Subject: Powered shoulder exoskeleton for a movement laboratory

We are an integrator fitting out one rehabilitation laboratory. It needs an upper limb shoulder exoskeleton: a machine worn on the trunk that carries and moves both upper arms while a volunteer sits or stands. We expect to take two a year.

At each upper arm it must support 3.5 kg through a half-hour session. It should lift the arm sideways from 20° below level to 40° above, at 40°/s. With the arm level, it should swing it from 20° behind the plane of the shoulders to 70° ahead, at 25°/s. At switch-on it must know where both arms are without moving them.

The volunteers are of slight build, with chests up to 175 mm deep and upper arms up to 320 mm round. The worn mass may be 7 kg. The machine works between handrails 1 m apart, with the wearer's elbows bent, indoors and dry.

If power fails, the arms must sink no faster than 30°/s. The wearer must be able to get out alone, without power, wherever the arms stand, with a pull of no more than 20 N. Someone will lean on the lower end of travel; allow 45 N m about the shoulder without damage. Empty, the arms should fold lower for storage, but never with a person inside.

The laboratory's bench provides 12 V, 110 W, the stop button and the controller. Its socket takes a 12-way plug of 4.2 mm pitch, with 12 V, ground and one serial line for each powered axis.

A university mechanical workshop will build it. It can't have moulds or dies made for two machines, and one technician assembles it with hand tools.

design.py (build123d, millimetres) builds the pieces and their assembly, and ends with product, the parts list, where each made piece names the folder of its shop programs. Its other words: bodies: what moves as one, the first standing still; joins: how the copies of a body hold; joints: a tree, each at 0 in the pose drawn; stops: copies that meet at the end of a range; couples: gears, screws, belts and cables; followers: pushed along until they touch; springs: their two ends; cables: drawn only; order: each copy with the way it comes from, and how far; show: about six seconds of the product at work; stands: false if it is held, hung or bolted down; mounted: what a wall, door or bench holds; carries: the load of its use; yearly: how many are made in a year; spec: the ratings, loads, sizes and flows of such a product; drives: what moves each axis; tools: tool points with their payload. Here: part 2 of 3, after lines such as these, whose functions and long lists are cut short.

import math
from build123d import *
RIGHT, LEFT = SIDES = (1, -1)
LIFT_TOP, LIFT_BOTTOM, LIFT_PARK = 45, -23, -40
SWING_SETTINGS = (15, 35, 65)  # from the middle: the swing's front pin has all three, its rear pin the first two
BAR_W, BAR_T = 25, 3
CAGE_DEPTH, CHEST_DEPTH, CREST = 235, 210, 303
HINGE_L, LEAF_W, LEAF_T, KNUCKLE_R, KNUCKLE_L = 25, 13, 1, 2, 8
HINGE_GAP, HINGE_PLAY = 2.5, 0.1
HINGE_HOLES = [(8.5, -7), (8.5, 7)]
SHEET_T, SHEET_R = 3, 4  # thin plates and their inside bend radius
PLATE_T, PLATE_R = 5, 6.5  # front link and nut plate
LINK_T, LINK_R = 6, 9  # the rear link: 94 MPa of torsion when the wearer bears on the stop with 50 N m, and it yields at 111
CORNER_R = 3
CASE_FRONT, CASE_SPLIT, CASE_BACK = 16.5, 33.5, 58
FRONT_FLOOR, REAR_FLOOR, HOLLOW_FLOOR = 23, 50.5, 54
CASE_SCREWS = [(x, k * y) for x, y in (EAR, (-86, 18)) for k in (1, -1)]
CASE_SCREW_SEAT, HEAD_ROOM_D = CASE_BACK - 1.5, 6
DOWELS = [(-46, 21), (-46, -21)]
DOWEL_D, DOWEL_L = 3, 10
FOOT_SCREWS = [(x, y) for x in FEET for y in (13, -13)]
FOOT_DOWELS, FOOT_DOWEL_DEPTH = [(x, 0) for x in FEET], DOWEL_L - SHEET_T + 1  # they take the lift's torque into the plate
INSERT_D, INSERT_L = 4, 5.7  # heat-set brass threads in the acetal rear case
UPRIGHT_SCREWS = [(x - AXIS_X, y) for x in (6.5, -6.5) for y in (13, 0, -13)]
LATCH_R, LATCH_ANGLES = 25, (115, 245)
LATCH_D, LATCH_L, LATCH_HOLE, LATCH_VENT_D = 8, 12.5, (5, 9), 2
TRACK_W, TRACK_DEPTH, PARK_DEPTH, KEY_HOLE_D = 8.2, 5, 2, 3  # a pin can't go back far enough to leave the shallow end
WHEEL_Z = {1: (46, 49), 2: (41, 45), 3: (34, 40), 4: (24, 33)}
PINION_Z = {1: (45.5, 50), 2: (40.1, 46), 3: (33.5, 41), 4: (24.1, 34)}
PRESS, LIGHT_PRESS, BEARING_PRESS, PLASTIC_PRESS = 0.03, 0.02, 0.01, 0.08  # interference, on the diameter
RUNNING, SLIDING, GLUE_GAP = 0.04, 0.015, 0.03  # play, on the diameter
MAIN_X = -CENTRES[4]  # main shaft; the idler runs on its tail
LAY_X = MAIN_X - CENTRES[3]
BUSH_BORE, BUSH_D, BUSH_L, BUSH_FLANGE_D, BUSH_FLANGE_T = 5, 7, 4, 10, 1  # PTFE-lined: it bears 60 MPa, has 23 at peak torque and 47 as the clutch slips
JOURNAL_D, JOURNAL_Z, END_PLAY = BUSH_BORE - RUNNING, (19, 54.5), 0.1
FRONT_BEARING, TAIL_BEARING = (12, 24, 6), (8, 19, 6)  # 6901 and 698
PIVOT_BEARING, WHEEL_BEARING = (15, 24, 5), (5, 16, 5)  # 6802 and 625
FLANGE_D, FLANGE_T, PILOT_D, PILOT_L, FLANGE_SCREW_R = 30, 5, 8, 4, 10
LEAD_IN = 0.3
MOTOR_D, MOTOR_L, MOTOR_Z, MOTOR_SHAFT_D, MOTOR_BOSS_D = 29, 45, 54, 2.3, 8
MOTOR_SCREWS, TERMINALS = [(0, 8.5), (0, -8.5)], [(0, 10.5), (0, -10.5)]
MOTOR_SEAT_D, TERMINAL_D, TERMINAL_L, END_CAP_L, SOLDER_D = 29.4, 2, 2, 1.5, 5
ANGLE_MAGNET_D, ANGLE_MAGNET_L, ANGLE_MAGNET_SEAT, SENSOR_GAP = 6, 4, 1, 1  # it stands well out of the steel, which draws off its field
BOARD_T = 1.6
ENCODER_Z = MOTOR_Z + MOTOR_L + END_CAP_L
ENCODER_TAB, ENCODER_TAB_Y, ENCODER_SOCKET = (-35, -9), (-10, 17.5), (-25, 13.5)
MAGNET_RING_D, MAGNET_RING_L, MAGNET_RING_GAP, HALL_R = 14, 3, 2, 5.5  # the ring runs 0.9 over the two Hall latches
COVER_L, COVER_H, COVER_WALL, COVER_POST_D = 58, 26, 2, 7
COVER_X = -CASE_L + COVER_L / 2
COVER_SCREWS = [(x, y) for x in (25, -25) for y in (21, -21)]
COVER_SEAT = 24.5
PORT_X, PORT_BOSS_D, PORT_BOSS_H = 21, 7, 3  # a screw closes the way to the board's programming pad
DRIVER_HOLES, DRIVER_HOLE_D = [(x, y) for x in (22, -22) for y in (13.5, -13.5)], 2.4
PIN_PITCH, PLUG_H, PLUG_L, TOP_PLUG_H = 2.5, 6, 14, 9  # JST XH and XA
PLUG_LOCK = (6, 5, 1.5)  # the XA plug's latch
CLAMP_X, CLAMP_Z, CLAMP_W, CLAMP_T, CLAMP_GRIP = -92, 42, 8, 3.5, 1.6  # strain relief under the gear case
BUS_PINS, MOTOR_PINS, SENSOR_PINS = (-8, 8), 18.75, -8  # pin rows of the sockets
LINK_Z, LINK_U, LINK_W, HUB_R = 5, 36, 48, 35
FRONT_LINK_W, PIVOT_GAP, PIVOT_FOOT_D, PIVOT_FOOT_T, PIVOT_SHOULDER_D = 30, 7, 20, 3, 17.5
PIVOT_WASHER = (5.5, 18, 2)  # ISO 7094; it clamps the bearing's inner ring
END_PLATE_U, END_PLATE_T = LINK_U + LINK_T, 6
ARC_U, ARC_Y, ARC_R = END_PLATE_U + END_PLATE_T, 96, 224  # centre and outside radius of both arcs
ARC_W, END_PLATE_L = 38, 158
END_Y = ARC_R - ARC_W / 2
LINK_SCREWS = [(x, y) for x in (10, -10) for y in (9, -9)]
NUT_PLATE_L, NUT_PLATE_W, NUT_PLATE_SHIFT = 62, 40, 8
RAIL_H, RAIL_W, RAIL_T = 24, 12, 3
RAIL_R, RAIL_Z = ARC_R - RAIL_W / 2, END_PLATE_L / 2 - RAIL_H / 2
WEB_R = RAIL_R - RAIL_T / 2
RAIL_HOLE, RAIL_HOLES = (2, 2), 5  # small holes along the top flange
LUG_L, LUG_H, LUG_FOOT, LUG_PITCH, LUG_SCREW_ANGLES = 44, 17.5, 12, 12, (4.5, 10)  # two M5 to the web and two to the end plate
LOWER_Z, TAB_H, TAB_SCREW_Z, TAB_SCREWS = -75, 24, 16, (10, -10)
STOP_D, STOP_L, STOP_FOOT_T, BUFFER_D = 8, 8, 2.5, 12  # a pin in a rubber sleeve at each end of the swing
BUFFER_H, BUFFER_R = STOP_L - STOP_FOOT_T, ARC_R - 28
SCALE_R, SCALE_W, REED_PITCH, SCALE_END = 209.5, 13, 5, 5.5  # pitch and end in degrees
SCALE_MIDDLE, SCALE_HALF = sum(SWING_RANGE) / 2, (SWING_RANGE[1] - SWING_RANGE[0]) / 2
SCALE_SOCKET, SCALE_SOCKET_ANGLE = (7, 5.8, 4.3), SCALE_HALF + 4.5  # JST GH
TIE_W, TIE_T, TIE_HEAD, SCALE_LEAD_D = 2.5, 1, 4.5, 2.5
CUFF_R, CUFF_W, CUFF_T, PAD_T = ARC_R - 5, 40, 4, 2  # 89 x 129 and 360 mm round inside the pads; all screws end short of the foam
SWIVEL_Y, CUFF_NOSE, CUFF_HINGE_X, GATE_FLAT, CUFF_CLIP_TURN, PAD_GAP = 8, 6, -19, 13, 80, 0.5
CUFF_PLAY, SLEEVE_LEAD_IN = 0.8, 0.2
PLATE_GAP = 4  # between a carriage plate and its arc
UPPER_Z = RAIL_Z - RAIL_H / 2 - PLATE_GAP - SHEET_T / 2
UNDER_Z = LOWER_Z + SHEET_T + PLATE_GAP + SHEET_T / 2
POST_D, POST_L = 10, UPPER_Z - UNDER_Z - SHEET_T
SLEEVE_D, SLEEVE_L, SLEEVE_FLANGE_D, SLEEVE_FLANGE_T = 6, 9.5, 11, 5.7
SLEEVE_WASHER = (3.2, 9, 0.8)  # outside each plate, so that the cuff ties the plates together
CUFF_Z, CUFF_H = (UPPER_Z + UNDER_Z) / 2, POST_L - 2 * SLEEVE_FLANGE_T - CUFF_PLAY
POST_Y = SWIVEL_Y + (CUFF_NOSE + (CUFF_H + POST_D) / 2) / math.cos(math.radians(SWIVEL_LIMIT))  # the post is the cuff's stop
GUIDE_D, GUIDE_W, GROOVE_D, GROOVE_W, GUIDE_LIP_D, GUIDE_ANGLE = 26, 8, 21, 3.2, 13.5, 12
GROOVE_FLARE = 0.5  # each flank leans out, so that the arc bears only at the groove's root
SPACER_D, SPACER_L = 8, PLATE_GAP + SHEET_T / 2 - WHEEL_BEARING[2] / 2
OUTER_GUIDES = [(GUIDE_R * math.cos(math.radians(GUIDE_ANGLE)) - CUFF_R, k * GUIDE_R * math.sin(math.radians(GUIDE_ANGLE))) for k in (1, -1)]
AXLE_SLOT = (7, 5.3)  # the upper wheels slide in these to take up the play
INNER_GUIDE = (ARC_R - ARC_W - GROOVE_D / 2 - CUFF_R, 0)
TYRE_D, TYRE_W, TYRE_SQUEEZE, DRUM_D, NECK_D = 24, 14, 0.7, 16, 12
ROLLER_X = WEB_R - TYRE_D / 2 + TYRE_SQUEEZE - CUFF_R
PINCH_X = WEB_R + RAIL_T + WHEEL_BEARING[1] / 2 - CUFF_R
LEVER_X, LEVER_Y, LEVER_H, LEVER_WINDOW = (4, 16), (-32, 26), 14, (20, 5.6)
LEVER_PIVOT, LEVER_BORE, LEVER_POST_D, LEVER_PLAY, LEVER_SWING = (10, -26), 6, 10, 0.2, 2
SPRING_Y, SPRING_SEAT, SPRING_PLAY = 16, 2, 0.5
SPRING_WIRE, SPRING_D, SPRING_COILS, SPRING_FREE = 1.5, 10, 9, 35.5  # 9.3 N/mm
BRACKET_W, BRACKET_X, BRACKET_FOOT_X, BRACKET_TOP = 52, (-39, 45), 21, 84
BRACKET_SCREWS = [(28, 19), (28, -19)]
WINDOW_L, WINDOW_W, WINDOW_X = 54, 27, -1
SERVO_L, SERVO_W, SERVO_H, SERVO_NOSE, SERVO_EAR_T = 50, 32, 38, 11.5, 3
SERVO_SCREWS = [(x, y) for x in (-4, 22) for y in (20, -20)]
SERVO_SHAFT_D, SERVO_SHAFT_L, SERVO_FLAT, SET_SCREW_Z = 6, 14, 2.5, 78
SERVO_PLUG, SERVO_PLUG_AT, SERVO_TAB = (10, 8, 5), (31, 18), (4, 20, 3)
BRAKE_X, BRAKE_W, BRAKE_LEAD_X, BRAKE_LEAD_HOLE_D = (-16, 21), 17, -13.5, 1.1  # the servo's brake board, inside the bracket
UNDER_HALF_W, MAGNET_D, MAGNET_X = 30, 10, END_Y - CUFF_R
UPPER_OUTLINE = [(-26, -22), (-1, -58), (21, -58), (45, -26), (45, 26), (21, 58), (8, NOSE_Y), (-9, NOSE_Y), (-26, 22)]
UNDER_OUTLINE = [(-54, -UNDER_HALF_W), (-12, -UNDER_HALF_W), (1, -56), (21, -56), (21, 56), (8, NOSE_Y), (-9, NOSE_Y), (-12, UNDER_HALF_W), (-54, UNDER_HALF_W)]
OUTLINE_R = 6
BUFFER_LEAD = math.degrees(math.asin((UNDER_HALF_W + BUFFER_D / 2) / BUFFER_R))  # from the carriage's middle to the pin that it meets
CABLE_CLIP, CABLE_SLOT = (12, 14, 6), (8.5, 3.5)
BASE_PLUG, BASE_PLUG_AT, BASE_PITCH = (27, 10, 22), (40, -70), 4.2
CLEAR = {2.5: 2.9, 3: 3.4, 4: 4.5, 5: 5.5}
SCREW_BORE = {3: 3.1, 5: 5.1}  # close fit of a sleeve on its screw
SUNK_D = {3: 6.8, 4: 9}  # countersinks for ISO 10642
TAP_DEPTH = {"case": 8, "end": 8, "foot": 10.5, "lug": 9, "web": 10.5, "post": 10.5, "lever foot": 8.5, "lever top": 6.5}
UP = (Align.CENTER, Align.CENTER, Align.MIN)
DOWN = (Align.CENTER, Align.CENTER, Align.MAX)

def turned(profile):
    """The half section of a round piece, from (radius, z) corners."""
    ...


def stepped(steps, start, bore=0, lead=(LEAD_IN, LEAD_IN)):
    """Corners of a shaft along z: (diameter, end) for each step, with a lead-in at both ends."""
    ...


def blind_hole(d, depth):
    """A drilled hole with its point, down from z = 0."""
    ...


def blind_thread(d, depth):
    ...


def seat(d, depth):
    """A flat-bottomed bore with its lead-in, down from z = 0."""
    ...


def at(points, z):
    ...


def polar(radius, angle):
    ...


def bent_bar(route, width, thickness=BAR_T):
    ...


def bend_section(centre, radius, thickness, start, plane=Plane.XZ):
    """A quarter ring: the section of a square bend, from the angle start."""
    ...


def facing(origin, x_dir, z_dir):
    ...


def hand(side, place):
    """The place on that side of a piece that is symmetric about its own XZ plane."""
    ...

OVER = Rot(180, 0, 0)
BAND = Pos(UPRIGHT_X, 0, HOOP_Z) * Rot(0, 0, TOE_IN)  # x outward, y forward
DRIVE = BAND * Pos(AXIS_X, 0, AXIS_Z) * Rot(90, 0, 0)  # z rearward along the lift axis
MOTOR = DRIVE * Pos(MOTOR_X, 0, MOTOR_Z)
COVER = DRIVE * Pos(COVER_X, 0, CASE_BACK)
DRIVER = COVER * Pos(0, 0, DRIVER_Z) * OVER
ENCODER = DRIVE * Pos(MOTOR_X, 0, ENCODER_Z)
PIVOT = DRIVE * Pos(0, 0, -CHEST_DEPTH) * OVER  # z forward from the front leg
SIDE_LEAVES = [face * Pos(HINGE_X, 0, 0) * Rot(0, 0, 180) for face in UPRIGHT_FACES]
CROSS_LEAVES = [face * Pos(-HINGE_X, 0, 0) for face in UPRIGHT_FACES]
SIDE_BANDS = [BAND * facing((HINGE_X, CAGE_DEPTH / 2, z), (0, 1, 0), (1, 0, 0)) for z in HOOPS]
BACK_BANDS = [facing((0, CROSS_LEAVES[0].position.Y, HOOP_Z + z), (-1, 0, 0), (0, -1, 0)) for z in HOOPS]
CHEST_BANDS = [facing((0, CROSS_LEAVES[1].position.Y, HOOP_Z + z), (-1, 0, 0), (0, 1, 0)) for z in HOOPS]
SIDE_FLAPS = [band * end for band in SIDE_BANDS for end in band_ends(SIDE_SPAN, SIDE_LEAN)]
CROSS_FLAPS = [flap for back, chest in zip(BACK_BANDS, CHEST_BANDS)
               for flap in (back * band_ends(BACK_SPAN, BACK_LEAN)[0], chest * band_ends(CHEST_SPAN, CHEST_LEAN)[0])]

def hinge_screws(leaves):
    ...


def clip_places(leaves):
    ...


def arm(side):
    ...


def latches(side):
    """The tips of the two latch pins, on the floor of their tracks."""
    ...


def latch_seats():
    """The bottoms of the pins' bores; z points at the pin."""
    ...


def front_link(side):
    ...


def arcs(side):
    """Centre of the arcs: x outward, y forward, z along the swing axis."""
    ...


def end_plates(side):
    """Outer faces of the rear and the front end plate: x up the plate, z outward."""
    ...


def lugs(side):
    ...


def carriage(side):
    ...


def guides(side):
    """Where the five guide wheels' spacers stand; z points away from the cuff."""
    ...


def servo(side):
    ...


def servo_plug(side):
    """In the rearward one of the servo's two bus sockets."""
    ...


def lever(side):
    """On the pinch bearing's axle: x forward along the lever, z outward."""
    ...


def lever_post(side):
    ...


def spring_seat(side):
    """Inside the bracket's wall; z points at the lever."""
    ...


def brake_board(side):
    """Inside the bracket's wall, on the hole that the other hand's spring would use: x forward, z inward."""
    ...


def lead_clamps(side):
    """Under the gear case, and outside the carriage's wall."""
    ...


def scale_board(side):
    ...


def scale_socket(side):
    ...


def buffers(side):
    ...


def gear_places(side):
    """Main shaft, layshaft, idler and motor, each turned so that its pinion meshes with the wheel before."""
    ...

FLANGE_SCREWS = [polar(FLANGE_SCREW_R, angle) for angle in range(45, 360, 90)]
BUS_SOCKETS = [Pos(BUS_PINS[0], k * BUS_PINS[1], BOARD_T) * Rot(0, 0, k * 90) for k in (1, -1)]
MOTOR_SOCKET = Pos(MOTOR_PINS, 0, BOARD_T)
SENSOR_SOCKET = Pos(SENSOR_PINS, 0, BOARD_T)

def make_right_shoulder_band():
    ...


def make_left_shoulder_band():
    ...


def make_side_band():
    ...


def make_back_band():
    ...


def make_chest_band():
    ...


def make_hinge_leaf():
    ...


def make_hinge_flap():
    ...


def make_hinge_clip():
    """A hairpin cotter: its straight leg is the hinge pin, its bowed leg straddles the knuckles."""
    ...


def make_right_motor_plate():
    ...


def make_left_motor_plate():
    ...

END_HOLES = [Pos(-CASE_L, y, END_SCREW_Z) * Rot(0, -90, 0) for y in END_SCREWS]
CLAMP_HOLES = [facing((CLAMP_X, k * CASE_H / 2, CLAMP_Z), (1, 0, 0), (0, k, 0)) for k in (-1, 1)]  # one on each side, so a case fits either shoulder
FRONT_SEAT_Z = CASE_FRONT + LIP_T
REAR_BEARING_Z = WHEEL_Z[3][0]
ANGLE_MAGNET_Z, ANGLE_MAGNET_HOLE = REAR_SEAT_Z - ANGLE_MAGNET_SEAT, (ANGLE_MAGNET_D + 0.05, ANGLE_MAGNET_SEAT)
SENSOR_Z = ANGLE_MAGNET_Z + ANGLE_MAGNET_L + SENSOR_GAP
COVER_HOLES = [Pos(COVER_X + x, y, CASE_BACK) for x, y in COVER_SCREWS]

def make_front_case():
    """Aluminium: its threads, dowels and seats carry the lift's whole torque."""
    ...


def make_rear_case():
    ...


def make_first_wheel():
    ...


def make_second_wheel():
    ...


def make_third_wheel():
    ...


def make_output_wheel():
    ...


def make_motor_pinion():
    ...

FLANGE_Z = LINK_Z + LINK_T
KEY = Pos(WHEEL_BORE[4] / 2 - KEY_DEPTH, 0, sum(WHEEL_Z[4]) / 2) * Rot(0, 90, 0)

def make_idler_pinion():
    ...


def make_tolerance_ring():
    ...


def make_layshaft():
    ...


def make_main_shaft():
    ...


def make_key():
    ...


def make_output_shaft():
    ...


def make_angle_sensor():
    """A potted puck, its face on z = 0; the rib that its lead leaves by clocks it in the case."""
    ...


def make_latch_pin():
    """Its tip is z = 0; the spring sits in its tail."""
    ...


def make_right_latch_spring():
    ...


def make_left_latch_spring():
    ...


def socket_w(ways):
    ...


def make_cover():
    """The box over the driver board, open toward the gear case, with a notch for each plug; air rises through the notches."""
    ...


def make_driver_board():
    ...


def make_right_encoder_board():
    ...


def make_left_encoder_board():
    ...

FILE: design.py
def make_motor_stator():
    """Brushed motor: can, magnets and brush cap. The face is z = 0, the shaft points to -z."""
    r, wall = MOTOR_D / 2, 4
    with BuildPart() as stator:
        revolve(turned([(MOTOR_SHAFT_D / 2 + RUNNING / 2, -2), (MOTOR_BOSS_D / 2 - RUNNING / 2, -2), (MOTOR_BOSS_D / 2 - RUNNING / 2, 0), (r - 0.5, 0), (r, 0.5),
                        (r, MOTOR_L + END_CAP_L), (MOTOR_SHAFT_D / 2 + RUNNING / 2, MOTOR_L + END_CAP_L)]), Axis.Z)
        with Locations((0, 0, wall + 2)):
            Cylinder(r - wall, MOTOR_L - 2 * wall - 2, align=UP, mode=Mode.SUBTRACT)
        with Locations(*MOTOR_SCREWS):
            Cylinder(2.5 / 2, wall + 1.5, align=UP, mode=Mode.SUBTRACT)
        with Locations(*at(TERMINALS, MOTOR_L + END_CAP_L)):
            Cylinder(TERMINAL_D / 2, BOARD_T + TERMINAL_L, align=UP)
    return stator.part


def make_solder_bead():
    """The joint over a motor terminal."""
    r, top = SOLDER_D / 2, TERMINAL_L + 0.6
    with BuildPart() as bead:
        revolve(turned([(0, 0), (r, 0), (0.9 * r, 0.5 * top), (0.5 * r, top), (0, top)]), Axis.Z)
        Cylinder(TERMINAL_D / 2 + GLUE_GAP, TERMINAL_L, align=UP, mode=Mode.SUBTRACT)
    return bead.part


def make_motor_rotor():
    tail = ENCODER_Z - MOTOR_Z + BOARD_T + MAGNET_RING_GAP + MAGNET_RING_L
    steps = [(MOTOR_SHAFT_D, 6.1), (5, 9), (20, 33), (8, MOTOR_L - 4.1), (MOTOR_SHAFT_D, tail)]
    with BuildPart() as rotor:
        revolve(turned(stepped(steps, PINION_Z[1][0] - MOTOR_Z, lead=(0.2, 0.2))), Axis.Z)
    return rotor.part


def ring(bore, outside, length, align=UP):
    with BuildPart() as tube:
        Cylinder(outside / 2, length, align=align)
        Hole(bore / 2)
    return tube.part


def make_bush():
    """The flange stands on z = 0, the sleeve hangs below."""
    with BuildPart() as bush:
        revolve(turned(stepped([(BUSH_D, 0), (BUSH_FLANGE_D, BUSH_FLANGE_T)], -BUSH_L, BUSH_BORE, (LEAD_IN, 0))), Axis.Z)
    return bush.part


def side_socket(ways, locked=False):
    """A side-entry header with its plug: the pin row is x = 0, the wires leave toward +x."""
    length, width, height = PLUG_LOCK
    with BuildPart() as socket:
        with Locations((-2.5, 0, 0)):
            Box(PLUG_L, socket_w(ways), PLUG_H, align=(Align.MIN, Align.CENTER, Align.MIN))
        if locked:
            with Locations((PLUG_L - 2.5 - length / 2, 0, PLUG_H)):
                Box(length, width, height, align=UP)
    return socket.part


def top_socket(ways, locked=False):
    """A top-entry header with its plug."""
    length, width, height = PLUG_LOCK
    with BuildPart() as socket:
        Box(socket_w(ways), PLUG_H, 7, align=UP)
        Box(socket_w(ways) - 1.5, PLUG_H - 2, TOP_PLUG_H, align=UP)
        if locked:
            with Locations((0, 0, TOP_PLUG_H)):
                Box(width, PLUG_H + height, length, align=DOWN)
    return socket.part


# ================================================================ links and arcs
REAR_MIDDLE, FRONT_MIDDLE = END_Y - ARC_Y, END_Y + ARC_Y - CHEST_DEPTH - PIVOT_GAP
# width, foot of the hub, centre line of the end plate, thickness, bend radius
REAR_LEG, FRONT_LEG = (LINK_W, LINK_Z, REAR_MIDDLE, LINK_T, LINK_R), (FRONT_LINK_W, 0, FRONT_MIDDLE, PLATE_T, PLATE_R)


def link_fold(leg):
    """Where a link's bend begins."""
    *_, thickness, radius = leg
    return END_PLATE_U - thickness - radius


def link_leg(leg, hole_d):
    """The bend and the long leg of a link."""
    width, foot, middle, thickness, radius = leg
    fold_z = foot + thickness + radius
    with BuildPart() as bent:
        extrude(bend_section((link_fold(leg), fold_z), radius, thickness, 270), amount=width / 2, both=True)
        with BuildSketch(Plane.YZ.offset(END_PLATE_U - thickness)) as flat:
            with Locations((0, fold_z)):
                Rectangle(width, middle + ARC_W / 2 - fold_z, align=(Align.CENTER, Align.MIN))
            fillet(flat.vertices().group_by(Axis.Y)[-1], CORNER_R)
            with Locations(*[(y, middle + x) for x, y in LINK_SCREWS]):
                Circle(hole_d / 2, mode=Mode.SUBTRACT)
        extrude(amount=thickness)
    return bent.part


def rear_hub():
    """A whole disc, with no edge that closes on anything."""
    with BuildSketch() as hub:
        Circle(HUB_R)
        with Locations((link_fold(REAR_LEG), 0)):
            Rectangle(HUB_R, 2 * HUB_R, align=(Align.MIN, Align.CENTER), mode=Mode.SUBTRACT)
        Rectangle(link_fold(REAR_LEG), LINK_W, align=(Align.MIN, Align.CENTER))
    return hub.sketch


def tracks(top, bottom):
    """What the latch pins sweep in the hub from the lift's top down to bottom; top is the side (+y or -y) that is up."""
    play = math.degrees((TRACK_W - LATCH_D + RUNNING) / 2 / LATCH_R)
    with BuildSketch() as swept:
        for angle in LATCH_ANGLES:
            SlotArc(CenterArc((0, 0), LATCH_R, top * (angle - LIFT_TOP + play), top * (LIFT_TOP - bottom - 2 * play), mode=Mode.PRIVATE), TRACK_W)
    return swept.sketch


def key_holes(top):
    return [polar(LATCH_R, top * (angle - LIFT_BOTTOM)) for angle in LATCH_ANGLES]


def rear_link(top):
    with BuildPart() as link:
        extrude(Plane.XY.offset(LINK_Z) * rear_hub(), amount=LINK_T)
        with Locations((0, 0, FLANGE_Z)):
            add(seat(PILOT_D, LINK_T), mode=Mode.SUBTRACT)
        with Locations(*[Pos(x, y, LINK_Z) * OVER for x, y in FLANGE_SCREWS]):
            CounterSinkHole(CLEAR[4] / 2, SUNK_D[4] / 2, LINK_T, 90)
        for bottom, depth in ((LIFT_PARK, PARK_DEPTH), (LIFT_BOTTOM, TRACK_DEPTH)):
            extrude(Plane.XY.offset(FLANGE_Z) * tracks(top, bottom), amount=depth, dir=(0, 0, -1), mode=Mode.SUBTRACT)
        with Locations(*at(key_holes(top), FLANGE_Z)):
            Hole(KEY_HOLE_D / 2, LINK_T)
        add(link_leg(REAR_LEG, CLEAR[4]))
    return link.part


def make_right_rear_link():
    return rear_link(RIGHT)


def make_left_rear_link():
    return rear_link(LEFT)


def front_hub():
    with BuildSketch() as hub:
        Circle(FRONT_LINK_W / 2)
        Rectangle(link_fold(FRONT_LEG), FRONT_LINK_W, align=(Align.MIN, Align.CENTER))
    return hub.sketch


def make_front_link():
    with BuildPart() as link:
        extrude(front_hub(), amount=PLATE_T)
        with Locations((0, 0, PLATE_T)):
            add(seat(PIVOT_BEARING[1] + GLUE_GAP, PLATE_T), mode=Mode.SUBTRACT)
        add(link_leg(FRONT_LEG, 4))
    return link.part


PIVOT_STEPS = [(PIVOT_FOOT_D, PIVOT_FOOT_T), (PIVOT_SHOULDER_D, PIVOT_GAP), (PIVOT_BEARING[0] - SLIDING, PIVOT_GAP + PIVOT_BEARING[2] - END_PLAY)]


def make_pivot_sleeve():
    with BuildPart() as sleeve:
        revolve(turned(stepped(PIVOT_STEPS, 0, SCREW_BORE[5])), Axis.Z)
    return sleeve.part


def make_nut_plate():
    with BuildPart() as plate:
        with BuildSketch():
            with Locations((NUT_PLATE_SHIFT, 0)):
                RectangleRounded(NUT_PLATE_L, NUT_PLATE_W, 1.5)
        extrude(amount=PLATE_T)
        with Locations(*LINK_SCREWS):
            Hole(4 / 2)
    return plate.part


END_PLATE_LINK_HOLES = [(y, x) for x, y in LINK_SCREWS]
END_PLATE_TAB_HOLES = [(LOWER_Z + TAB_SCREW_Z, y) for y in TAB_SCREWS]
END_PLATE_LUG_HOLES = [(RAIL_Z, k * LUG_PITCH / 2) for k in (1, -1)]


def make_end_plate():
    """The outer face is z = 0; x runs up toward the rail."""
    with BuildPart() as plate:
        with BuildSketch():
            RectangleRounded(END_PLATE_L, ARC_W, 1)
        extrude(amount=-END_PLATE_T)
        with Locations(*END_PLATE_LINK_HOLES):
            Hole(CLEAR[4] / 2)
        with Locations(*END_PLATE_TAB_HOLES):
            Hole(4 / 2)
        with Locations(*END_PLATE_LUG_HOLES):
            Hole(CLEAR[5] / 2)
    return plate.part


def rail_section():
    """Corners of the I section: across the flanges, and up."""
    quarter = [(RAIL_T / 2, RAIL_H / 2 - RAIL_T), (RAIL_W / 2, RAIL_H / 2 - RAIL_T), (RAIL_W / 2, RAIL_H / 2)]
    half = [(x, -y) for x, y in quarter[::-1]] + quarter
    return half + [(-x, -y) for x, y in half]


WEB_SCREWS = [Rot(0, 0, 90 - angle) * Pos(WEB_R, 0, 0) * Rot(0, 90, 0) for angle in LUG_SCREW_ANGLES]
FLANGE_HOLES = [Pos(*polar(RAIL_R, 180 * (k + 0.5) / RAIL_HOLES - 90), RAIL_H / 2) for k in range(RAIL_HOLES)]
LUG_HOLES = [Pos(0, END_Y + y, 0) * Rot(0, -90, 0) for _, y in END_PLATE_LUG_HOLES]


def make_rail():
    with BuildPart() as rail:
        with BuildSketch(Plane.YZ):
            with Locations((-RAIL_R, 0)):
                Polygon(*rail_section(), align=None)
        revolve(axis=Axis.Z, revolution_arc=180)
        with Locations(*[turn * screw for turn in (Pos(), OVER) for screw in WEB_SCREWS]):
            Cylinder(CLEAR[5] / 2, 3 * RAIL_T, mode=Mode.SUBTRACT)
        with Locations(*FLANGE_HOLES):
            add(blind_hole(*RAIL_HOLE), mode=Mode.SUBTRACT)
    return rail.part


def lug_outline():
    with BuildSketch() as outline:
        with Locations((0, END_Y - LUG_FOOT)):
            Rectangle(LUG_L, ARC_W, align=Align.MIN)
        Circle(WEB_R, mode=Mode.INTERSECT)
        fillet(outline.vertices(), 1)
    return outline.sketch


def make_rail_lug():
    """Joins an end of the rail to its end plate; it lies against the web, between the flanges."""
    with BuildPart() as lug:
        extrude(lug_outline(), amount=LUG_H / 2, both=True)
        with Locations(*WEB_SCREWS):
            add(blind_thread(5, TAP_DEPTH["web"]), mode=Mode.SUBTRACT)
        with Locations(*LUG_HOLES):
            add(blind_thread(5, TAP_DEPTH["lug"]), mode=Mode.SUBTRACT)
    return lug.part


TAB_FOLD = SHEET_T + SHEET_R
TAB_Y = [math.sqrt(r * r - TAB_FOLD ** 2) for r in (ARC_R - ARC_W, ARC_R)]


# both ends of the lower arc are alike, so one arc fits either side
BUFFER_HOLES = [polar(BUFFER_R, k * (end + BUFFER_LEAD)) for end in SWING_SETTINGS for k in (1, -1)]


def lower_arc_flat():
    with BuildSketch() as flat:
        Circle(ARC_R)
        Circle(ARC_R - ARC_W, mode=Mode.SUBTRACT)
        with Locations((TAB_FOLD, 0)):
            Rectangle(ARC_R, 3 * ARC_R, align=(Align.MIN, Align.CENTER), mode=Mode.INTERSECT)
    return flat.sketch


def make_lower_arc():
    width = TAB_Y[1] - TAB_Y[0]
    with BuildPart() as arc:
        extrude(lower_arc_flat(), amount=SHEET_T)
        with Locations(*BUFFER_HOLES):
            Hole(CLEAR[4] / 2)
        for k in (1, -1):
            middle = k * sum(TAB_Y) / 2
            extrude(bend_section((TAB_FOLD, TAB_FOLD), SHEET_R, SHEET_T, 180, Plane.XZ.offset(-middle)), amount=width / 2, both=True)
            with BuildSketch(Plane.YZ) as tab:
                with Locations((middle, TAB_FOLD)):
                    Rectangle(width, TAB_H - TAB_FOLD, align=(Align.CENTER, Align.MIN))
                fillet(tab.vertices().group_by(Axis.Y)[-1], CORNER_R)
                with Locations(*[(k * END_Y + y, TAB_SCREW_Z) for y in TAB_SCREWS]):
                    Circle(CLEAR[4] / 2, mode=Mode.SUBTRACT)
            extrude(amount=SHEET_T)
    return arc.part


STOP_STEPS = [(BUFFER_D, STOP_FOOT_T), (STOP_D, STOP_L)]


def make_stop_pin():
    with BuildPart() as pin:
        revolve(turned(stepped(STOP_STEPS, 0, bore=4)), Axis.Z)
    return pin.part


def make_buffer():
    return ring(STOP_D, BUFFER_D, BUFFER_H)


def scale_outline():
    half = SCALE_HALF + SCALE_END
    with BuildSketch() as outline:
        with BuildLine():
            inner, outer = (CenterArc((0, 0), SCALE_R + k * SCALE_W / 2, -half, 2 * half) for k in (-1, 1))
            Line(inner @ 0, outer @ 0)
            Line(inner @ 1, outer @ 1)
        make_face()
        fillet(outline.vertices(), 1)
    return outline.sketch


def make_scale_board():
    with BuildPart() as board:
        extrude(scale_outline(), amount=BOARD_T, dir=(0, 0, 1))
    return board.part


def drawn_tie(thickness):
    """Drawn tight round a strip as wide as the lower arc, and the lead under its middle."""
    half = ARC_W / 2 + 0.02
    inside = [(-half, 0), (-SCALE_LEAD_D / 2, -SCALE_LEAD_D), (SCALE_LEAD_D / 2, -SCALE_LEAD_D), (half, 0), (half, thickness), (-half, thickness)]
    with BuildPart() as tie:
        with BuildSketch(Plane.XZ):
            loop = Polygon(*inside, align=None)
            offset(amount=TIE_T)
            add(loop, mode=Mode.SUBTRACT)
        extrude(amount=TIE_W / 2, both=True)
        with Locations((0, 0, thickness)):
            Box(TIE_HEAD, TIE_HEAD, TIE_HEAD - TIE_T, align=UP)
    return tie.part


# ================================================================ carriage and cuff
def plate_outline(corners, slots):
    with BuildSketch() as outline:
        Polygon(*corners, align=None)
        fillet(outline.vertices(), OUTLINE_R)
        for centre in slots:
            with Locations(centre):
                SlotOverall(*AXLE_SLOT, mode=Mode.SUBTRACT)
    return outline.sketch


UPPER_HOLES = {CLEAR[5]: [(0, POST_Y)], CLEAR[4]: [*BRACKET_SCREWS, LEVER_PIVOT], SLEEVE_D: [(0, SWIVEL_Y)], BUSH_D - PRESS: [(ROLLER_X, 0)]}
UNDER_HOLES = {CLEAR[5]: [(0, POST_Y), INNER_GUIDE], SCREW_BORE[5]: OUTER_GUIDES, SLEEVE_D: [(0, SWIVEL_Y)], MAGNET_D + 0.1: [(MAGNET_X, 0)]}


def carriage_plate(corners, holes, slots=()):
    with BuildPart() as plate:
        extrude(plate_outline(corners, slots), amount=SHEET_T / 2, both=True)
        for d, spots in holes.items():
            with Locations(*spots):
                Hole(d / 2)
    return plate.part


def make_upper_plate():
    return carriage_plate(UPPER_OUTLINE, UPPER_HOLES, OUTER_GUIDES)


def make_under_plate():
    return carriage_plate(UNDER_OUTLINE, UNDER_HOLES)


BRACKET_Z = UPPER_Z + SHEET_T / 2
BRACKET_H, BRACKET_FOLD = BRACKET_TOP - BRACKET_Z, BRACKET_X[1] - SHEET_T - SHEET_R
SPIGOT_HOLES = [Pos(BRACKET_X[1], k * SPRING_Y, RAIL_Z - BRACKET_Z) * Rot(0, 90, 0) for k in (1, -1)]  # one for each hand


def window_flat():
    with BuildSketch() as flat:
        with Locations((BRACKET_X[0], 0)):
            Rectangle(BRACKET_FOLD - BRACKET_X[0], BRACKET_W, align=(Align.MIN, Align.CENTER))
        fillet(flat.vertices().group_by(Axis.X)[0], CORNER_R)
        with Locations((WINDOW_X, 0)):
            RectangleRounded(WINDOW_L, WINDOW_W, 2, mode=Mode.SUBTRACT)
    return flat.sketch


def make_window_bracket():
    """Carries the arm servo over the rail; its foot stands on z = 0."""
    fold = SHEET_T + SHEET_R
    with BuildPart() as bracket:
        extrude(Plane.XY.offset(BRACKET_H - SHEET_T) * window_flat(), amount=SHEET_T)
        with Locations(*[(ROLLER_X + x, y, BRACKET_H) for x, y in SERVO_SCREWS]):
            Hole(3 / 2, SHEET_T)
        for z, start in ((BRACKET_H - fold, 0), (fold, 270)):
            extrude(bend_section((BRACKET_FOLD, z), SHEET_R, SHEET_T, start), amount=BRACKET_W / 2, both=True)
        with Locations((BRACKET_X[1] - SHEET_T / 2, 0, BRACKET_H / 2)):
            Box(SHEET_T, BRACKET_W, BRACKET_H - 2 * fold)
        with Locations(*SPIGOT_HOLES):
            Cylinder(CLEAR[3] / 2, SHEET_T, align=DOWN, mode=Mode.SUBTRACT)
        with BuildSketch() as foot:
            with Locations((BRACKET_FOOT_X, 0)):
                Rectangle(BRACKET_FOLD - BRACKET_FOOT_X, BRACKET_W, align=(Align.MIN, Align.CENTER))
            fillet(foot.vertices().group_by(Axis.X)[0], CORNER_R)
            with Locations(*BRACKET_SCREWS):
                Circle(CLEAR[4] / 2, mode=Mode.SUBTRACT)
        extrude(amount=SHEET_T)
    return bracket.part


GUIDE_LIP = (GUIDE_W - WHEEL_BEARING[2]) / 2


def make_guide_wheel():
    """A grooved wheel, z = 0 in its middle; the bearing goes in from above, against a lip."""
    half, root, mouth = GUIDE_W / 2, GROOVE_W / 2, GROOVE_W / 2 + GROOVE_FLARE
    with BuildPart() as wheel:
        revolve(turned(stepped([(GUIDE_D, half)], -half)), Axis.Z)
        revolve(turned([(GUIDE_D / 2, -mouth), (GROOVE_D / 2, -root), (GROOVE_D / 2, root), (GUIDE_D / 2, mouth)]), Axis.Z, mode=Mode.SUBTRACT)
        with Locations((0, 0, half)):
            Hole(GUIDE_LIP_D / 2)
            add(seat(WHEEL_BEARING[1] - PLASTIC_PRESS, GUIDE_W - GUIDE_LIP), mode=Mode.SUBTRACT)
    return wheel.part


def make_wheel_spacer():
    return ring(SCREW_BORE[5], SPACER_D, SPACER_L)


def make_post():
    with BuildPart() as post:
        revolve(turned(stepped([(POST_D, POST_L / 2)], -POST_L / 2)), Axis.Z)
        with Locations(Pos(0, 0, POST_L / 2), OVER * Pos(0, 0, POST_L / 2)):
            add(blind_thread(5, TAP_DEPTH["post"]), mode=Mode.SUBTRACT)
    return post.part


LEVER_Z = [x - PINCH_X for x in LEVER_X]
LEVER_AXLE, LEVER_EYE = (facing((y, LEVER_H / 2, x - PINCH_X), (1, 0, 0), (0, 1, 0)) for x, y in ((PINCH_X, 0), LEVER_PIVOT))
SPRING_L = BRACKET_X[1] - SHEET_T - LEVER_X[1] + SPRING_SEAT


def lever_outline():
    with BuildSketch() as outline:
        with Locations((sum(LEVER_Y) / 2, 0)):
            RectangleRounded(LEVER_Y[1] - LEVER_Y[0], LEVER_H, 1)
    return outline.sketch


def lever_window():
    with BuildSketch() as window:
        RectangleRounded(*LEVER_WINDOW, 2.2)
    return window.sketch


def make_pinch_lever():
    """The pinch bearing runs in its window; the spring sits in its outer face, and its tail is pulled to let the rail in."""
    with BuildPart() as bar:
        extrude(Plane.XY.offset(LEVER_Z[0]) * (lever_outline() - lever_window()), amount=LEVER_Z[1] - LEVER_Z[0])
        with Locations((SPRING_Y, 0, LEVER_Z[1])):
            Cylinder((SPRING_D + SPRING_PLAY) / 2, SPRING_SEAT, align=DOWN, mode=Mode.SUBTRACT)
        for place, d in ((LEVER_AXLE, WHEEL_BEARING[0] - LIGHT_PRESS), (LEVER_EYE, LEVER_BORE)):
            with Locations(place):
                add(seat(d, LEVER_H), mode=Mode.SUBTRACT)
    return bar.part


LEVER_POST_L = RAIL_Z + LEVER_H / 2 + LEVER_PLAY - BRACKET_Z
LEVER_POST_STEPS = [(LEVER_POST_D, RAIL_Z - LEVER_H / 2 - BRACKET_Z), (LEVER_BORE - RUNNING, LEVER_POST_L)]


def make_lever_post():
    with BuildPart() as post:
        revolve(turned(stepped(LEVER_POST_STEPS, 0)), Axis.Z)
        with Locations(OVER):
            add(blind_thread(4, TAP_DEPTH["lever foot"]), mode=Mode.SUBTRACT)
        with Locations((0, 0, LEVER_POST_L)):
            add(blind_thread(3, TAP_DEPTH["lever top"]), mode=Mode.SUBTRACT)
    return post.part


def make_pinch_spring():
    return ring(SPRING_D - 2 * SPRING_WIRE, SPRING_D, SPRING_L)


ROLLER_START = BRACKET_Z - BUSH_L + 0.5
ROLLER_STEPS = [(JOURNAL_D, BRACKET_Z + BUSH_FLANGE_T + 0.5), (NECK_D, RAIL_Z - TYRE_W / 2), (DRUM_D, RAIL_Z + TYRE_W / 2), (NECK_D, BRACKET_TOP - 2)]
ROLLER_BORE_L = SERVO_SHAFT_L
SET_SCREW = Pos(-NECK_D / 2, 0, SET_SCREW_Z) * Rot(0, -90, 0)


def make_roller():
    with BuildPart() as roller:
        revolve(turned(stepped(ROLLER_STEPS, ROLLER_START)), Axis.Z)
        with Locations((0, 0, ROLLER_STEPS[-1][1])):
            add(blind_hole(SERVO_SHAFT_D, ROLLER_BORE_L), mode=Mode.SUBTRACT)
            add(seat(SERVO_SHAFT_D, 1), mode=Mode.SUBTRACT)
        with Locations(SET_SCREW):
            Cylinder(3 / 2, NECK_D / 2, align=DOWN, mode=Mode.SUBTRACT)
    return roller.part


def make_tyre():
    return ring(DRUM_D, TYRE_D, TYRE_W)


def make_servo_case():
    """The mounting face is z = 0, on the output's axis; the output points down."""
    with BuildPart() as case:
        with BuildSketch() as outline:
            with Locations((-SERVO_NOSE, 0)):
                Rectangle(SERVO_L, SERVO_W, align=(Align.MIN, Align.CENTER))
            fillet(outline.vertices().group_by(Axis.X)[0], 9)
            fillet(outline.vertices().group_by(Axis.X)[-1], 2)
        extrude(amount=SERVO_H)
        chamfer(case.edges().group_by(Axis.Z)[-1], 1.5)
        with Locations((0, 0, SERVO_H)):
            Cylinder(6, 2, align=UP)
        with Locations((SERVO_L - SERVO_NOSE, 0, SERVO_H - 2 * SERVO_TAB[2])):
            Box(*SERVO_TAB, align=(Align.MIN, Align.CENTER, Align.MIN))
        with BuildSketch():
            with Locations(*[(x, 0) for x, _ in SERVO_SCREWS[::2]]):
                SlotCenterToCenter(2 * SERVO_SCREWS[0][1], 8, rotation=90)
            with Locations(*SERVO_SCREWS):
                Circle(CLEAR[3] / 2, mode=Mode.SUBTRACT)
        extrude(amount=SERVO_EAR_T)
        Cylinder(SERVO_SHAFT_D / 2 + RUNNING / 2, 12, align=UP, mode=Mode.SUBTRACT)
        with Locations((0, 0, 4)):
            Cylinder(8, 4.1, align=UP, mode=Mode.SUBTRACT)
        with Locations(*[(SERVO_PLUG_AT[0], k * SERVO_W / 2, SERVO_PLUG_AT[1]) for k in (1, -1)]):
            Box(SERVO_PLUG[0] - PRESS, 2 * (SERVO_PLUG[1] - 2), SERVO_PLUG[2], mode=Mode.SUBTRACT)
    return case.part


def make_servo_output():
    with BuildPart() as output:
        revolve(turned(stepped([(SERVO_SHAFT_D - RUNNING / 2, 4.05), (15, 8.05), (SERVO_SHAFT_D - RUNNING / 2, 11.5)], -SERVO_SHAFT_L)), Axis.Z)
        with Locations((-SERVO_FLAT, 0, -2)):
            Box(SERVO_SHAFT_D, SERVO_SHAFT_D, SERVO_SHAFT_L, align=(Align.MAX, Align.CENTER, Align.MAX), mode=Mode.SUBTRACT)
    return output.part

BRAKE_LEADS = {way_in: [(BRAKE_LEAD_X, way_in * (2.5 - k) * PIN_PITCH) for k in range(3)] for way_in in (1, -1)}  # supply, then servo: 12 V, 0 V, data


def brake_outline():
    with BuildSketch() as outline:
        with Locations((sum(BRAKE_X) / 2, 0)):
            RectangleRounded(BRAKE_X[1] - BRAKE_X[0], BRAKE_W, 1)
    return outline.sketch


def make_brake_board():
    """Its bare back lies on the bracket's wall; the end with the leads stands clear of it."""
    with BuildPart() as board:
        extrude(brake_outline(), amount=BOARD_T)
        Hole(CLEAR[3] / 2)
        with Locations(*BRAKE_LEADS[1], *BRAKE_LEADS[-1]):
            Hole(BRAKE_LEAD_HOLE_D / 2)
    return board.part


# the lower and the upper hinge: x runs along the leaf, z outward
CUFF_LEAVES = [turn * Pos(CUFF_HINGE_X, 0, CUFF_H / 2 + KNUCKLE_R) for turn in (OVER, Pos())]
CUFF_FLAPS = [leaf * Rot(0, 0, 180) for leaf in CUFF_LEAVES]
CUFF_CLIPS = [facing(leaf.position, Plane(leaf * Rot(0, CUFF_CLIP_TURN, 0)).z_dir, (0, -1, 0)) for leaf in CUFF_LEAVES]
CUFF_HOLES = [turn * Pos(0, 0, CUFF_H / 2) for turn in (Pos(), OVER)]
LEAF_HOLES, FLAP_HOLES = ([half * Pos(x, y, -KNUCKLE_R) for half in halves for x, y in HINGE_HOLES] for halves in (CUFF_LEAVES, CUFF_FLAPS))
CUFF_START = CUFF_HINGE_X + HINGE_GAP
CUFF_FLAT = CUFF_NOSE - CUFF_START
GATE = Pos(CUFF_HINGE_X - HINGE_GAP, 0, 0) * Rot(0, 0, 180)
GATE_HOLES = [GATE.inverse() * hole for hole in FLAP_HOLES]
ARM_X = (CUFF_NOSE + GATE.position.X - GATE_FLAT) / 2  # the middle of the oval
PAD_R, PAD_LAP = CUFF_H / 2 - CUFF_T - PAD_T, 2 * HINGE_GAP - PAD_GAP  # the gate's pad laps over the gaps at the hinges
CUFF_PAD, GATE_PAD = Pos(CUFF_START, 0, 0), GATE * Pos(-PAD_LAP, 0, 0)


def half_oval(start, flat, radius=(CUFF_H - CUFF_T) / 2):
    """The route of a U that opens toward -x."""
    return (start, -radius), 0, [flat, (180, radius), flat]


def cuff_half(start, flat, holes):
    with BuildPart() as half:
        add(bent_bar(half_oval(start, flat), CUFF_W, CUFF_T))
        with Locations(*holes):
            Cylinder(3 / 2, CUFF_T, align=DOWN, mode=Mode.SUBTRACT)
    return half.part


def make_cuff():
    return cuff_half(CUFF_START, CUFF_FLAT, CUFF_HOLES + LEAF_HOLES)


def make_cuff_gate():
    return cuff_half(0, GATE_FLAT, GATE_HOLES)


def pad(flat):
    """It lines a half of the cuff from end to end, over all screw holes."""
    with BuildPart() as foam:
        add(bent_bar(half_oval(0, flat, PAD_R + PAD_T / 2), CUFF_W, PAD_T))
    return foam.part


def make_cuff_pad():
    return pad(CUFF_FLAT)


def make_gate_pad():
    return pad(GATE_FLAT + PAD_LAP)


SLEEVE_STEPS = [(SLEEVE_FLANGE_D, SLEEVE_FLANGE_T), (SLEEVE_D - RUNNING, SLEEVE_L)]


def make_trunnion():
    with BuildPart() as sleeve:
        revolve(turned(stepped(SLEEVE_STEPS, 0, SCREW_BORE[3], (0, SLEEVE_LEAD_IN))), Axis.Z)
    return sleeve.part


def block(size, align=Align.CENTER):
    with BuildPart() as body:
        Box(*size, align=align)
    return body.part


def make_cable_clip():
    """A stick-on saddle; the leads run along x."""
    length, width, height = CABLE_CLIP
    with BuildPart() as clip:
        Box(length, width, 1, align=UP)
        Box(length / 2, CABLE_SLOT[0] + 3, height, align=UP)
        with Locations((0, 0, height / 2)):
            Box(length, *CABLE_SLOT, mode=Mode.SUBTRACT)
    return clip.part


CLAMP_SADDLE = COVER_X + BUS_PINS[0] - CLAMP_X


def make_lead_clamp():
    """A screw-down saddle that presses three leads against its base; they run along y."""
    with BuildPart() as clamp:
        with BuildSketch():
            with Locations((-CLAMP_W / 2, 0)):
                RectangleRounded(CLAMP_SADDLE + CLAMP_W / 2 + CABLE_SLOT[0] / 2 + 2, CLAMP_W, 1, align=(Align.MIN, Align.CENTER))
        extrude(amount=CLAMP_T)
        Hole(CLEAR[3] / 2)
        with Locations((CLAMP_SADDLE, 0, 0)):
            Box(CABLE_SLOT[0], CLAMP_W, CLAMP_GRIP, align=UP, mode=Mode.SUBTRACT)
    return clamp.part


def make_base_plug():
    length, width, height = BASE_PLUG
    with BuildPart() as plug:
        Box(length, width, height, align=UP)
        with Locations((0, -width / 2, height / 2)):
            Box(4, 4, height * 0.6)
    return plug.part


# ================================================================ standard parts
def headed(d, length, head, key, socket_depth):
    with BuildPart() as screw:
        revolve(turned([(0, -length), (0.39 * d, -length), (d / 2, 0.12 * d - length), *head, (0, head[-1][1])]), Axis.Z)
        with BuildSketch(Plane.XY.offset(head[-1][1])):
            RegularPolygon(key / 2, 6, major_radius=False)
        extrude(amount=-socket_depth, mode=Mode.SUBTRACT)
    return screw.part


def button_screw(d, length):
    r, k, key = 0.95 * d, 0.55 * d, {3: 2, 4: 2.5, 5: 3}[d]
    return headed(d, length, [(d / 2, 0), (r, 0), (r, 0.15 * k), (0.9 * r, 0.4 * k), (0.7 * r, 0.75 * k), (0.42 * r, k)], key, 0.6 * k)


def cap_screw(d, length):
    r, key = {2.5: (2.25, 2), 3: (2.75, 2.5)}[d]
    return headed(d, length, [(d / 2, 0), (r, 0), (r, 0.9 * d), (r - 0.1 * d, d)], key, 0.55 * d)


def sunk_screw(d, length):
    return headed(d, length, [(d / 2, -0.62 * d), (1.12 * d, 0)], {3: 2, 4: 2.5}[d], 0.37 * d)


def set_screw(d, length):
    return headed(d, length, [(d / 2, 0)], 1.5, 1.5)


def tapping_screw(d, length):
    with BuildPart() as screw:
        revolve(turned([(0, -length), (0.1 * d, -length), (d / 2, 0.8 * d - length), (d / 2, 0), (0.95 * d, 0), (0.95 * d, 0.48 * d), (0.63 * d, 0.83 * d), (0, 0.83 * d)]), Axis.Z)
    return screw.part


def lock_nut(d):
    flats, hexagon, height = {3: (5.5, 2.4, 4), 4: (7, 3.2, 5), 5: (8, 4.7, 6.2)}[d]
    with BuildPart() as nut:
        with BuildSketch():
            RegularPolygon(flats / 2, 6, major_radius=False)
        extrude(amount=hexagon)
        with Locations((0, 0, hexagon)):
            Cone(0.47 * flats, 0.4 * flats, height - hexagon, align=UP)
        Hole(d / 2)
    return nut.part


def bearing_rings(bore, outside, width):
    land = 0.16 * (outside - bore)
    return ring(bore, bore + 2 * land, width), ring(bore + 2 * land + 0.1, outside, width)


def pin(d, length):
    with BuildPart() as dowel:
        revolve(turned(stepped([(d, length)], 0)), Axis.Z)
    return dowel.part


# ================================================================ assembly
def both(piece, places):
    """Copies of a piece on the right, then on the left; places is a place, a list, or a function of the side."""
    copies = []
    for side in SIDES:
        found = places(side) if callable(places) else places
        copies += [hand(side, place) * piece for place in (found if isinstance(found, list) else [found])]
    return copies


def spread(frame, points, z, turn=Pos()):
    return [frame * Pos(x, y, z) * turn for x, y in points]


def turned_over(side):
    """A flat piece that is not symmetric in its outline lies the other way up on the left."""
    return Pos() if side == RIGHT else OVER


if __name__ == "__main__":
    leaf, flap, clip, hinge_screw = make_hinge_leaf(), make_hinge_flap(), make_hinge_clip(), button_screw(3, 4)
    back_band, chest_band, bush = make_back_band(), make_chest_band(), make_bush()
    front_inner, front_outer = bearing_rings(*FRONT_BEARING)
    tail_inner, tail_outer = bearing_rings(*TAIL_BEARING)
    pivot_inner, pivot_outer = bearing_rings(*PIVOT_BEARING)
    guide_inner, guide_outer = bearing_rings(*WHEEL_BEARING)
    assembly = Compound(children=[
        hand(RIGHT, BAND * Rot(0, 0, 90)) * make_right_shoulder_band(),  # Right shoulder band-1
        hand(LEFT, BAND * Rot(0, 0, 90)) * make_left_shoulder_band(),  # Left shoulder band-1
        *[place * back_band for place in BACK_BANDS],  # Back band
        *[place * chest_band for place in CHEST_BANDS],  # Chest band
        *both(make_side_band(), SIDE_BANDS),  # Side band
        *both(leaf, CROSS_LEAVES),  # Cross hinge leaf
        *both(flap, CROSS_FLAPS),  # Cross hinge flap
        *both(clip, clip_places(CROSS_LEAVES)),  # Cross hinge clip
        *both(hinge_screw, hinge_screws(CROSS_LEAVES)),  # Cross leaf screw
        *both(hinge_screw, hinge_screws(CROSS_FLAPS)),  # Cross flap screw
        *both(leaf, SIDE_LEAVES),  # Side hinge leaf
        *both(flap, SIDE_FLAPS),  # Side hinge flap
        *both(clip, clip_places(SIDE_LEAVES)),  # Side hinge clip
        *both(hinge_screw, hinge_screws(SIDE_LEAVES)),  # Side leaf screw
        *both(hinge_screw, hinge_screws(SIDE_FLAPS)),  # Side flap screw
        hand(RIGHT, DRIVE) * make_right_motor_plate(),  # Right motor plate-1
        hand(LEFT, DRIVE) * make_left_motor_plate(),  # Left motor plate-1
        *both(sunk_screw(3, 6), spread(DRIVE, UPRIGHT_SCREWS, SHEET_T)),  # Upright screw
        *both(make_front_case(), DRIVE),  # Front case
        *both(make_rear_case(), DRIVE),  # Rear case
        *both(button_screw(4, 12), spread(DRIVE, FOOT_SCREWS, 0, OVER)),  # Foot screw
        *both(button_screw(3, 10), [DRIVE * hole * Pos(0, 0, SHEET_T) for hole in END_HOLES]),  # Flange screw
        *both(cap_screw(3, 30), spread(DRIVE, CASE_SCREWS, CASE_SCREW_SEAT)),  # Case screw
        *both(pin(DOWEL_D, DOWEL_L), spread(DRIVE, DOWELS, CASE_SPLIT - DOWEL_L / 2)),  # Dowel
        *both(pin(DOWEL_D, DOWEL_L), spread(DRIVE, FOOT_DOWELS, 0)),  # Foot dowel
        *both(ring(3, INSERT_D, INSERT_L, DOWN), [DRIVE * hole for hole in (*COVER_HOLES, CLAMP_HOLES[0])]),  # Insert
        *both(bush, spread(DRIVE, [(MAIN_X, 0), (LAY_X, 0)], FRONT_FLOOR)),  # Front bush
        *both(bush, spread(DRIVE, [(MAIN_X, 0), (LAY_X, 0)], REAR_FLOOR, OVER)),  # Rear bush
        *both(front_inner, DRIVE * Pos(0, 0, FRONT_SEAT_Z)),  # Output bearing inner ring
        *both(front_outer, DRIVE * Pos(0, 0, FRONT_SEAT_Z)),  # Output bearing outer ring
        *both(tail_inner, DRIVE * Pos(0, 0, REAR_BEARING_Z)),  # Tail bearing inner ring
        *both(tail_outer, DRIVE * Pos(0, 0, REAR_BEARING_Z)),  # Tail bearing outer ring
        *both(make_output_shaft(), arm),  # Output shaft
        *both(pin(ANGLE_MAGNET_D, ANGLE_MAGNET_L), lambda s: arm(s) * Pos(0, 0, ANGLE_MAGNET_Z)),  # Angle magnet
        *both(make_angle_sensor(), DRIVE * Pos(0, 0, SENSOR_Z)),  # Angle sensor
        *both(make_key(), lambda s: arm(s) * KEY),  # Key
        *both(make_output_wheel(), arm),  # Output wheel
        *both(make_main_shaft(), lambda s: gear_places(s)[4]),  # Main shaft
        *both(make_third_wheel(), lambda s: gear_places(s)[4]),  # Third wheel
        *both(make_layshaft(), lambda s: gear_places(s)[3]),  # Layshaft
        *both(make_second_wheel(), lambda s: gear_places(s)[3]),  # Second wheel
        *both(make_idler_pinion(), lambda s: gear_places(s)[2]),  # Idler pinion
        *both(make_tolerance_ring(), lambda s: gear_places(s)[2] * Pos(0, 0, WHEEL_Z[1][0])),  # Tolerance ring
        *both(make_first_wheel(), lambda s: gear_places(s)[2]),  # First wheel
        *both(make_motor_pinion(), lambda s: gear_places(s)[1]),  # Motor pinion
        *both(make_motor_stator(), MOTOR),  # Motor stator
        *both(make_motor_rotor(), MOTOR),  # Motor rotor
        *both(cap_screw(2.5, 8), spread(MOTOR, MOTOR_SCREWS, REAR_FLOOR - MOTOR_Z, OVER)),  # Motor screw
        hand(RIGHT, ENCODER) * make_right_encoder_board(),  # Right encoder board-1
        hand(LEFT, ENCODER) * make_left_encoder_board(),  # Left encoder board-1
        *both(make_solder_bead(), spread(ENCODER, TERMINALS, BOARD_T)),  # Solder bead
        *both(top_socket(6, locked=True), ENCODER * Pos(*ENCODER_SOCKET, BOARD_T)),  # Encoder socket
        *both(ring(MOTOR_SHAFT_D + GLUE_GAP, MAGNET_RING_D, MAGNET_RING_L), ENCODER * Pos(0, 0, BOARD_T + MAGNET_RING_GAP)),  # Encoder magnet
        *both(make_cover(), COVER),  # Cover
        *both(cap_screw(3, 30), spread(COVER, COVER_SCREWS, COVER_SEAT)),  # Cover screw
        *both(tapping_screw(2.9, 6.5), COVER * Pos(PORT_X, 0, COVER_H)),  # Port screw
        *both(make_driver_board(), DRIVER),  # Driver board
        *both(tapping_screw(2.2, 6.5), spread(DRIVER, DRIVER_HOLES, BOARD_T)),  # Board screw
        *both(side_socket(4), [DRIVER * socket for socket in BUS_SOCKETS]),  # Bus socket
        *both(side_socket(6, locked=True), DRIVER * MOTOR_SOCKET),  # Motor socket
        *both(top_socket(3), DRIVER * SENSOR_SOCKET),  # Sensor socket
        *both(make_latch_pin(), latches),  # Latch pin
        *[hand(RIGHT, place) * make_right_latch_spring() for place in latch_seats()],  # Right latch spring
        *[hand(LEFT, place) * make_left_latch_spring() for place in latch_seats()],  # Left latch spring
        hand(RIGHT, arm(RIGHT)) * make_right_rear_link(),  # Right rear link-1
        hand(LEFT, arm(LEFT)) * make_left_rear_link(),  # Left rear link-1
        *both(sunk_screw(4, 10), lambda s: spread(arm(s), FLANGE_SCREWS, LINK_Z, OVER)),  # Hub screw
        *both(make_nut_plate(), lambda s: arm(s) * facing((LINK_U, 0, REAR_MIDDLE), (0, 0, 1), (-1, 0, 0))),  # Nut plate
        *both(make_front_link(), front_link),  # Front link
        *both(make_pivot_sleeve(), PIVOT),  # Pivot sleeve
        *both(pivot_inner, PIVOT * Pos(0, 0, PIVOT_GAP)),  # Pivot bearing inner ring
        *both(pivot_outer, PIVOT * Pos(0, 0, PIVOT_GAP)),  # Pivot bearing outer ring
        *both(button_screw(5, 25), PIVOT * Pos(0, 0, -BAR_T) * OVER),  # Pivot screw
        *both(ring(*PIVOT_WASHER), PIVOT * Pos(0, 0, PIVOT_GAP + PLATE_T)),  # Pivot washer
        *both(lock_nut(5), PIVOT * Pos(0, 0, PIVOT_GAP + PLATE_T + PIVOT_WASHER[2])),  # Pivot nut
        *both(make_end_plate(), end_plates),  # End plate
        *both(button_screw(4, 18), lambda s: spread(end_plates(s)[0], END_PLATE_LINK_HOLES, 0)),  # Rear link screw
        *both(button_screw(4, 12), lambda s: spread(end_plates(s)[1], END_PLATE_LINK_HOLES, 0)),  # Front link screw
        *both(make_rail(), lambda s: arcs(s) * Pos(0, 0, RAIL_Z)),  # Rail
        *both(make_rail_lug(), lambda s: [lug * turned_over(s) for lug in lugs(s)]),  # Rail lug
        *both(button_screw(5, 12), lambda s: [lug * hole * Pos(0, 0, RAIL_T) for lug in lugs(s) for hole in WEB_SCREWS]),  # Rail screw
        *both(button_screw(5, 14), lambda s: [lug * hole * Pos(0, 0, END_PLATE_T) for lug in lugs(s) for hole in LUG_HOLES]),  # Lug screw
        *both(make_lower_arc(), lambda s: arcs(s) * Pos(0, 0, LOWER_Z)),  # Lower arc
        *both(button_screw(4, 8), lambda s: [p for plate in end_plates(s) for p in spread(plate, END_PLATE_TAB_HOLES, SHEET_T)]),  # Tab screw
        *both(make_stop_pin(), buffers),  # Stop pin
        *both(button_screw(4, 10), lambda s: [place * Pos(0, 0, -SHEET_T) * OVER for place in buffers(s)]),  # Stop screw
        *both(make_buffer(), lambda s: [place * Pos(0, 0, STOP_FOOT_T) for place in buffers(s)]),  # Buffer
        *both(make_scale_board(), scale_board),  # Scale board
        *both(block(SCALE_SOCKET, UP), scale_socket),  # Scale socket
        *both(make_upper_plate(), lambda s: carriage(s) * Pos(0, 0, UPPER_Z) * turned_over(s)),  # Upper plate
        *both(make_under_plate(), lambda s: carriage(s) * Pos(0, 0, UNDER_Z) * turned_over(s)),  # Under plate
        *both(pin(MAGNET_D, SHEET_T), lambda s: carriage(s) * Pos(MAGNET_X, 0, UNDER_Z - SHEET_T / 2)),  # Scale magnet
        *both(make_post(), lambda s: carriage(s) * Pos(0, POST_Y, CUFF_Z)),  # Post
        *both(button_screw(5, 12), lambda s: [carriage(s) * Pos(0, POST_Y, CUFF_Z) * t * Pos(0, 0, POST_L / 2 + SHEET_T) for t in (Pos(), OVER)]),  # Post screw
        *both(make_window_bracket(), lambda s: carriage(s) * Pos(0, 0, BRACKET_Z)),  # Window bracket
        *both(button_screw(4, 12), lambda s: spread(carriage(s), BRACKET_SCREWS, BRACKET_Z - SHEET_T, OVER)),  # Bracket screw
        *both(lock_nut(4), lambda s: spread(carriage(s), BRACKET_SCREWS, BRACKET_Z + SHEET_T)),  # Bracket nut
        *both(make_guide_wheel(), lambda s: [g * Pos(0, 0, PLATE_GAP + SHEET_T / 2) for g in guides(s)]),  # Guide wheel
        *both(guide_inner, lambda s: [g * Pos(0, 0, SPACER_L) for g in guides(s)]),  # Guide bearing inner ring
        *both(guide_outer, lambda s: [g * Pos(0, 0, SPACER_L) for g in guides(s)]),  # Guide bearing outer ring
        *both(make_wheel_spacer(), guides),  # Wheel spacer
        *both(button_screw(5, 20), lambda s: [g * Pos(0, 0, -SHEET_T) * OVER for g in guides(s)]),  # Axle screw
        *both(lock_nut(5), lambda s: [g * Pos(0, 0, SPACER_L + WHEEL_BEARING[2]) for g in guides(s)]),  # Axle nut
        *both(make_servo_case(), servo),  # Servo case
        *both(make_servo_output(), servo),  # Servo output
        *both(button_screw(3, 6), lambda s: spread(servo(s), SERVO_SCREWS, SERVO_EAR_T)),  # Servo screw
        *both(block(SERVO_PLUG), servo_plug),  # Servo plug
        *both(make_roller(), lambda s: carriage(s) * Pos(ROLLER_X, 0, 0)),  # Roller
        *both(make_tyre(), lambda s: carriage(s) * Pos(ROLLER_X, 0, RAIL_Z - TYRE_W / 2)),  # Tyre
        *both(set_screw(3, 3), lambda s: carriage(s) * Pos(ROLLER_X, 0, 0) * SET_SCREW * Pos(0, 0, SERVO_FLAT + 3 - NECK_D / 2)),  # Set screw
        *both(bush, lambda s: carriage(s) * Pos(ROLLER_X, 0, BRACKET_Z)),  # Roller bush
        *both(make_lever_post(), lever_post),  # Lever post
        *both(button_screw(4, 10), lambda s: lever_post(s) * Pos(0, 0, -SHEET_T) * OVER),  # Lever post screw
        *both(make_pinch_lever(), lever),  # Pinch lever
        *both(ring(*SLEEVE_WASHER), lambda s: lever_post(s) * Pos(0, 0, LEVER_POST_L)),  # Lever washer
        *both(button_screw(3, 6), lambda s: lever_post(s) * Pos(0, 0, LEVER_POST_L + SLEEVE_WASHER[2])),  # Lever screw
        *both(pin(WHEEL_BEARING[0], LEVER_H), lambda s: carriage(s) * Pos(PINCH_X, 0, RAIL_Z - LEVER_H / 2)),  # Pinch axle
        *both(guide_inner, lambda s: carriage(s) * Pos(PINCH_X, 0, RAIL_Z - WHEEL_BEARING[2] / 2)),  # Pinch bearing inner ring
        *both(guide_outer, lambda s: carriage(s) * Pos(PINCH_X, 0, RAIL_Z - WHEEL_BEARING[2] / 2)),  # Pinch bearing outer ring
        *both(make_pinch_spring(), spring_seat),  # Pinch spring
        *both(button_screw(3, 8), lambda s: spring_seat(s) * Pos(0, 0, -SHEET_T) * OVER),  # Spigot screw
        *both(lock_nut(3), spring_seat),  # Spigot nut
        *both(make_brake_board(), brake_board),  # Brake board
        *both(button_screw(3, 16), lambda s: lead_clamps(s)[1] * Pos(0, 0, CLAMP_T)),  # Brake screw
        *both(lock_nut(3), lambda s: brake_board(s) * Pos(0, 0, BOARD_T)),  # Brake nut
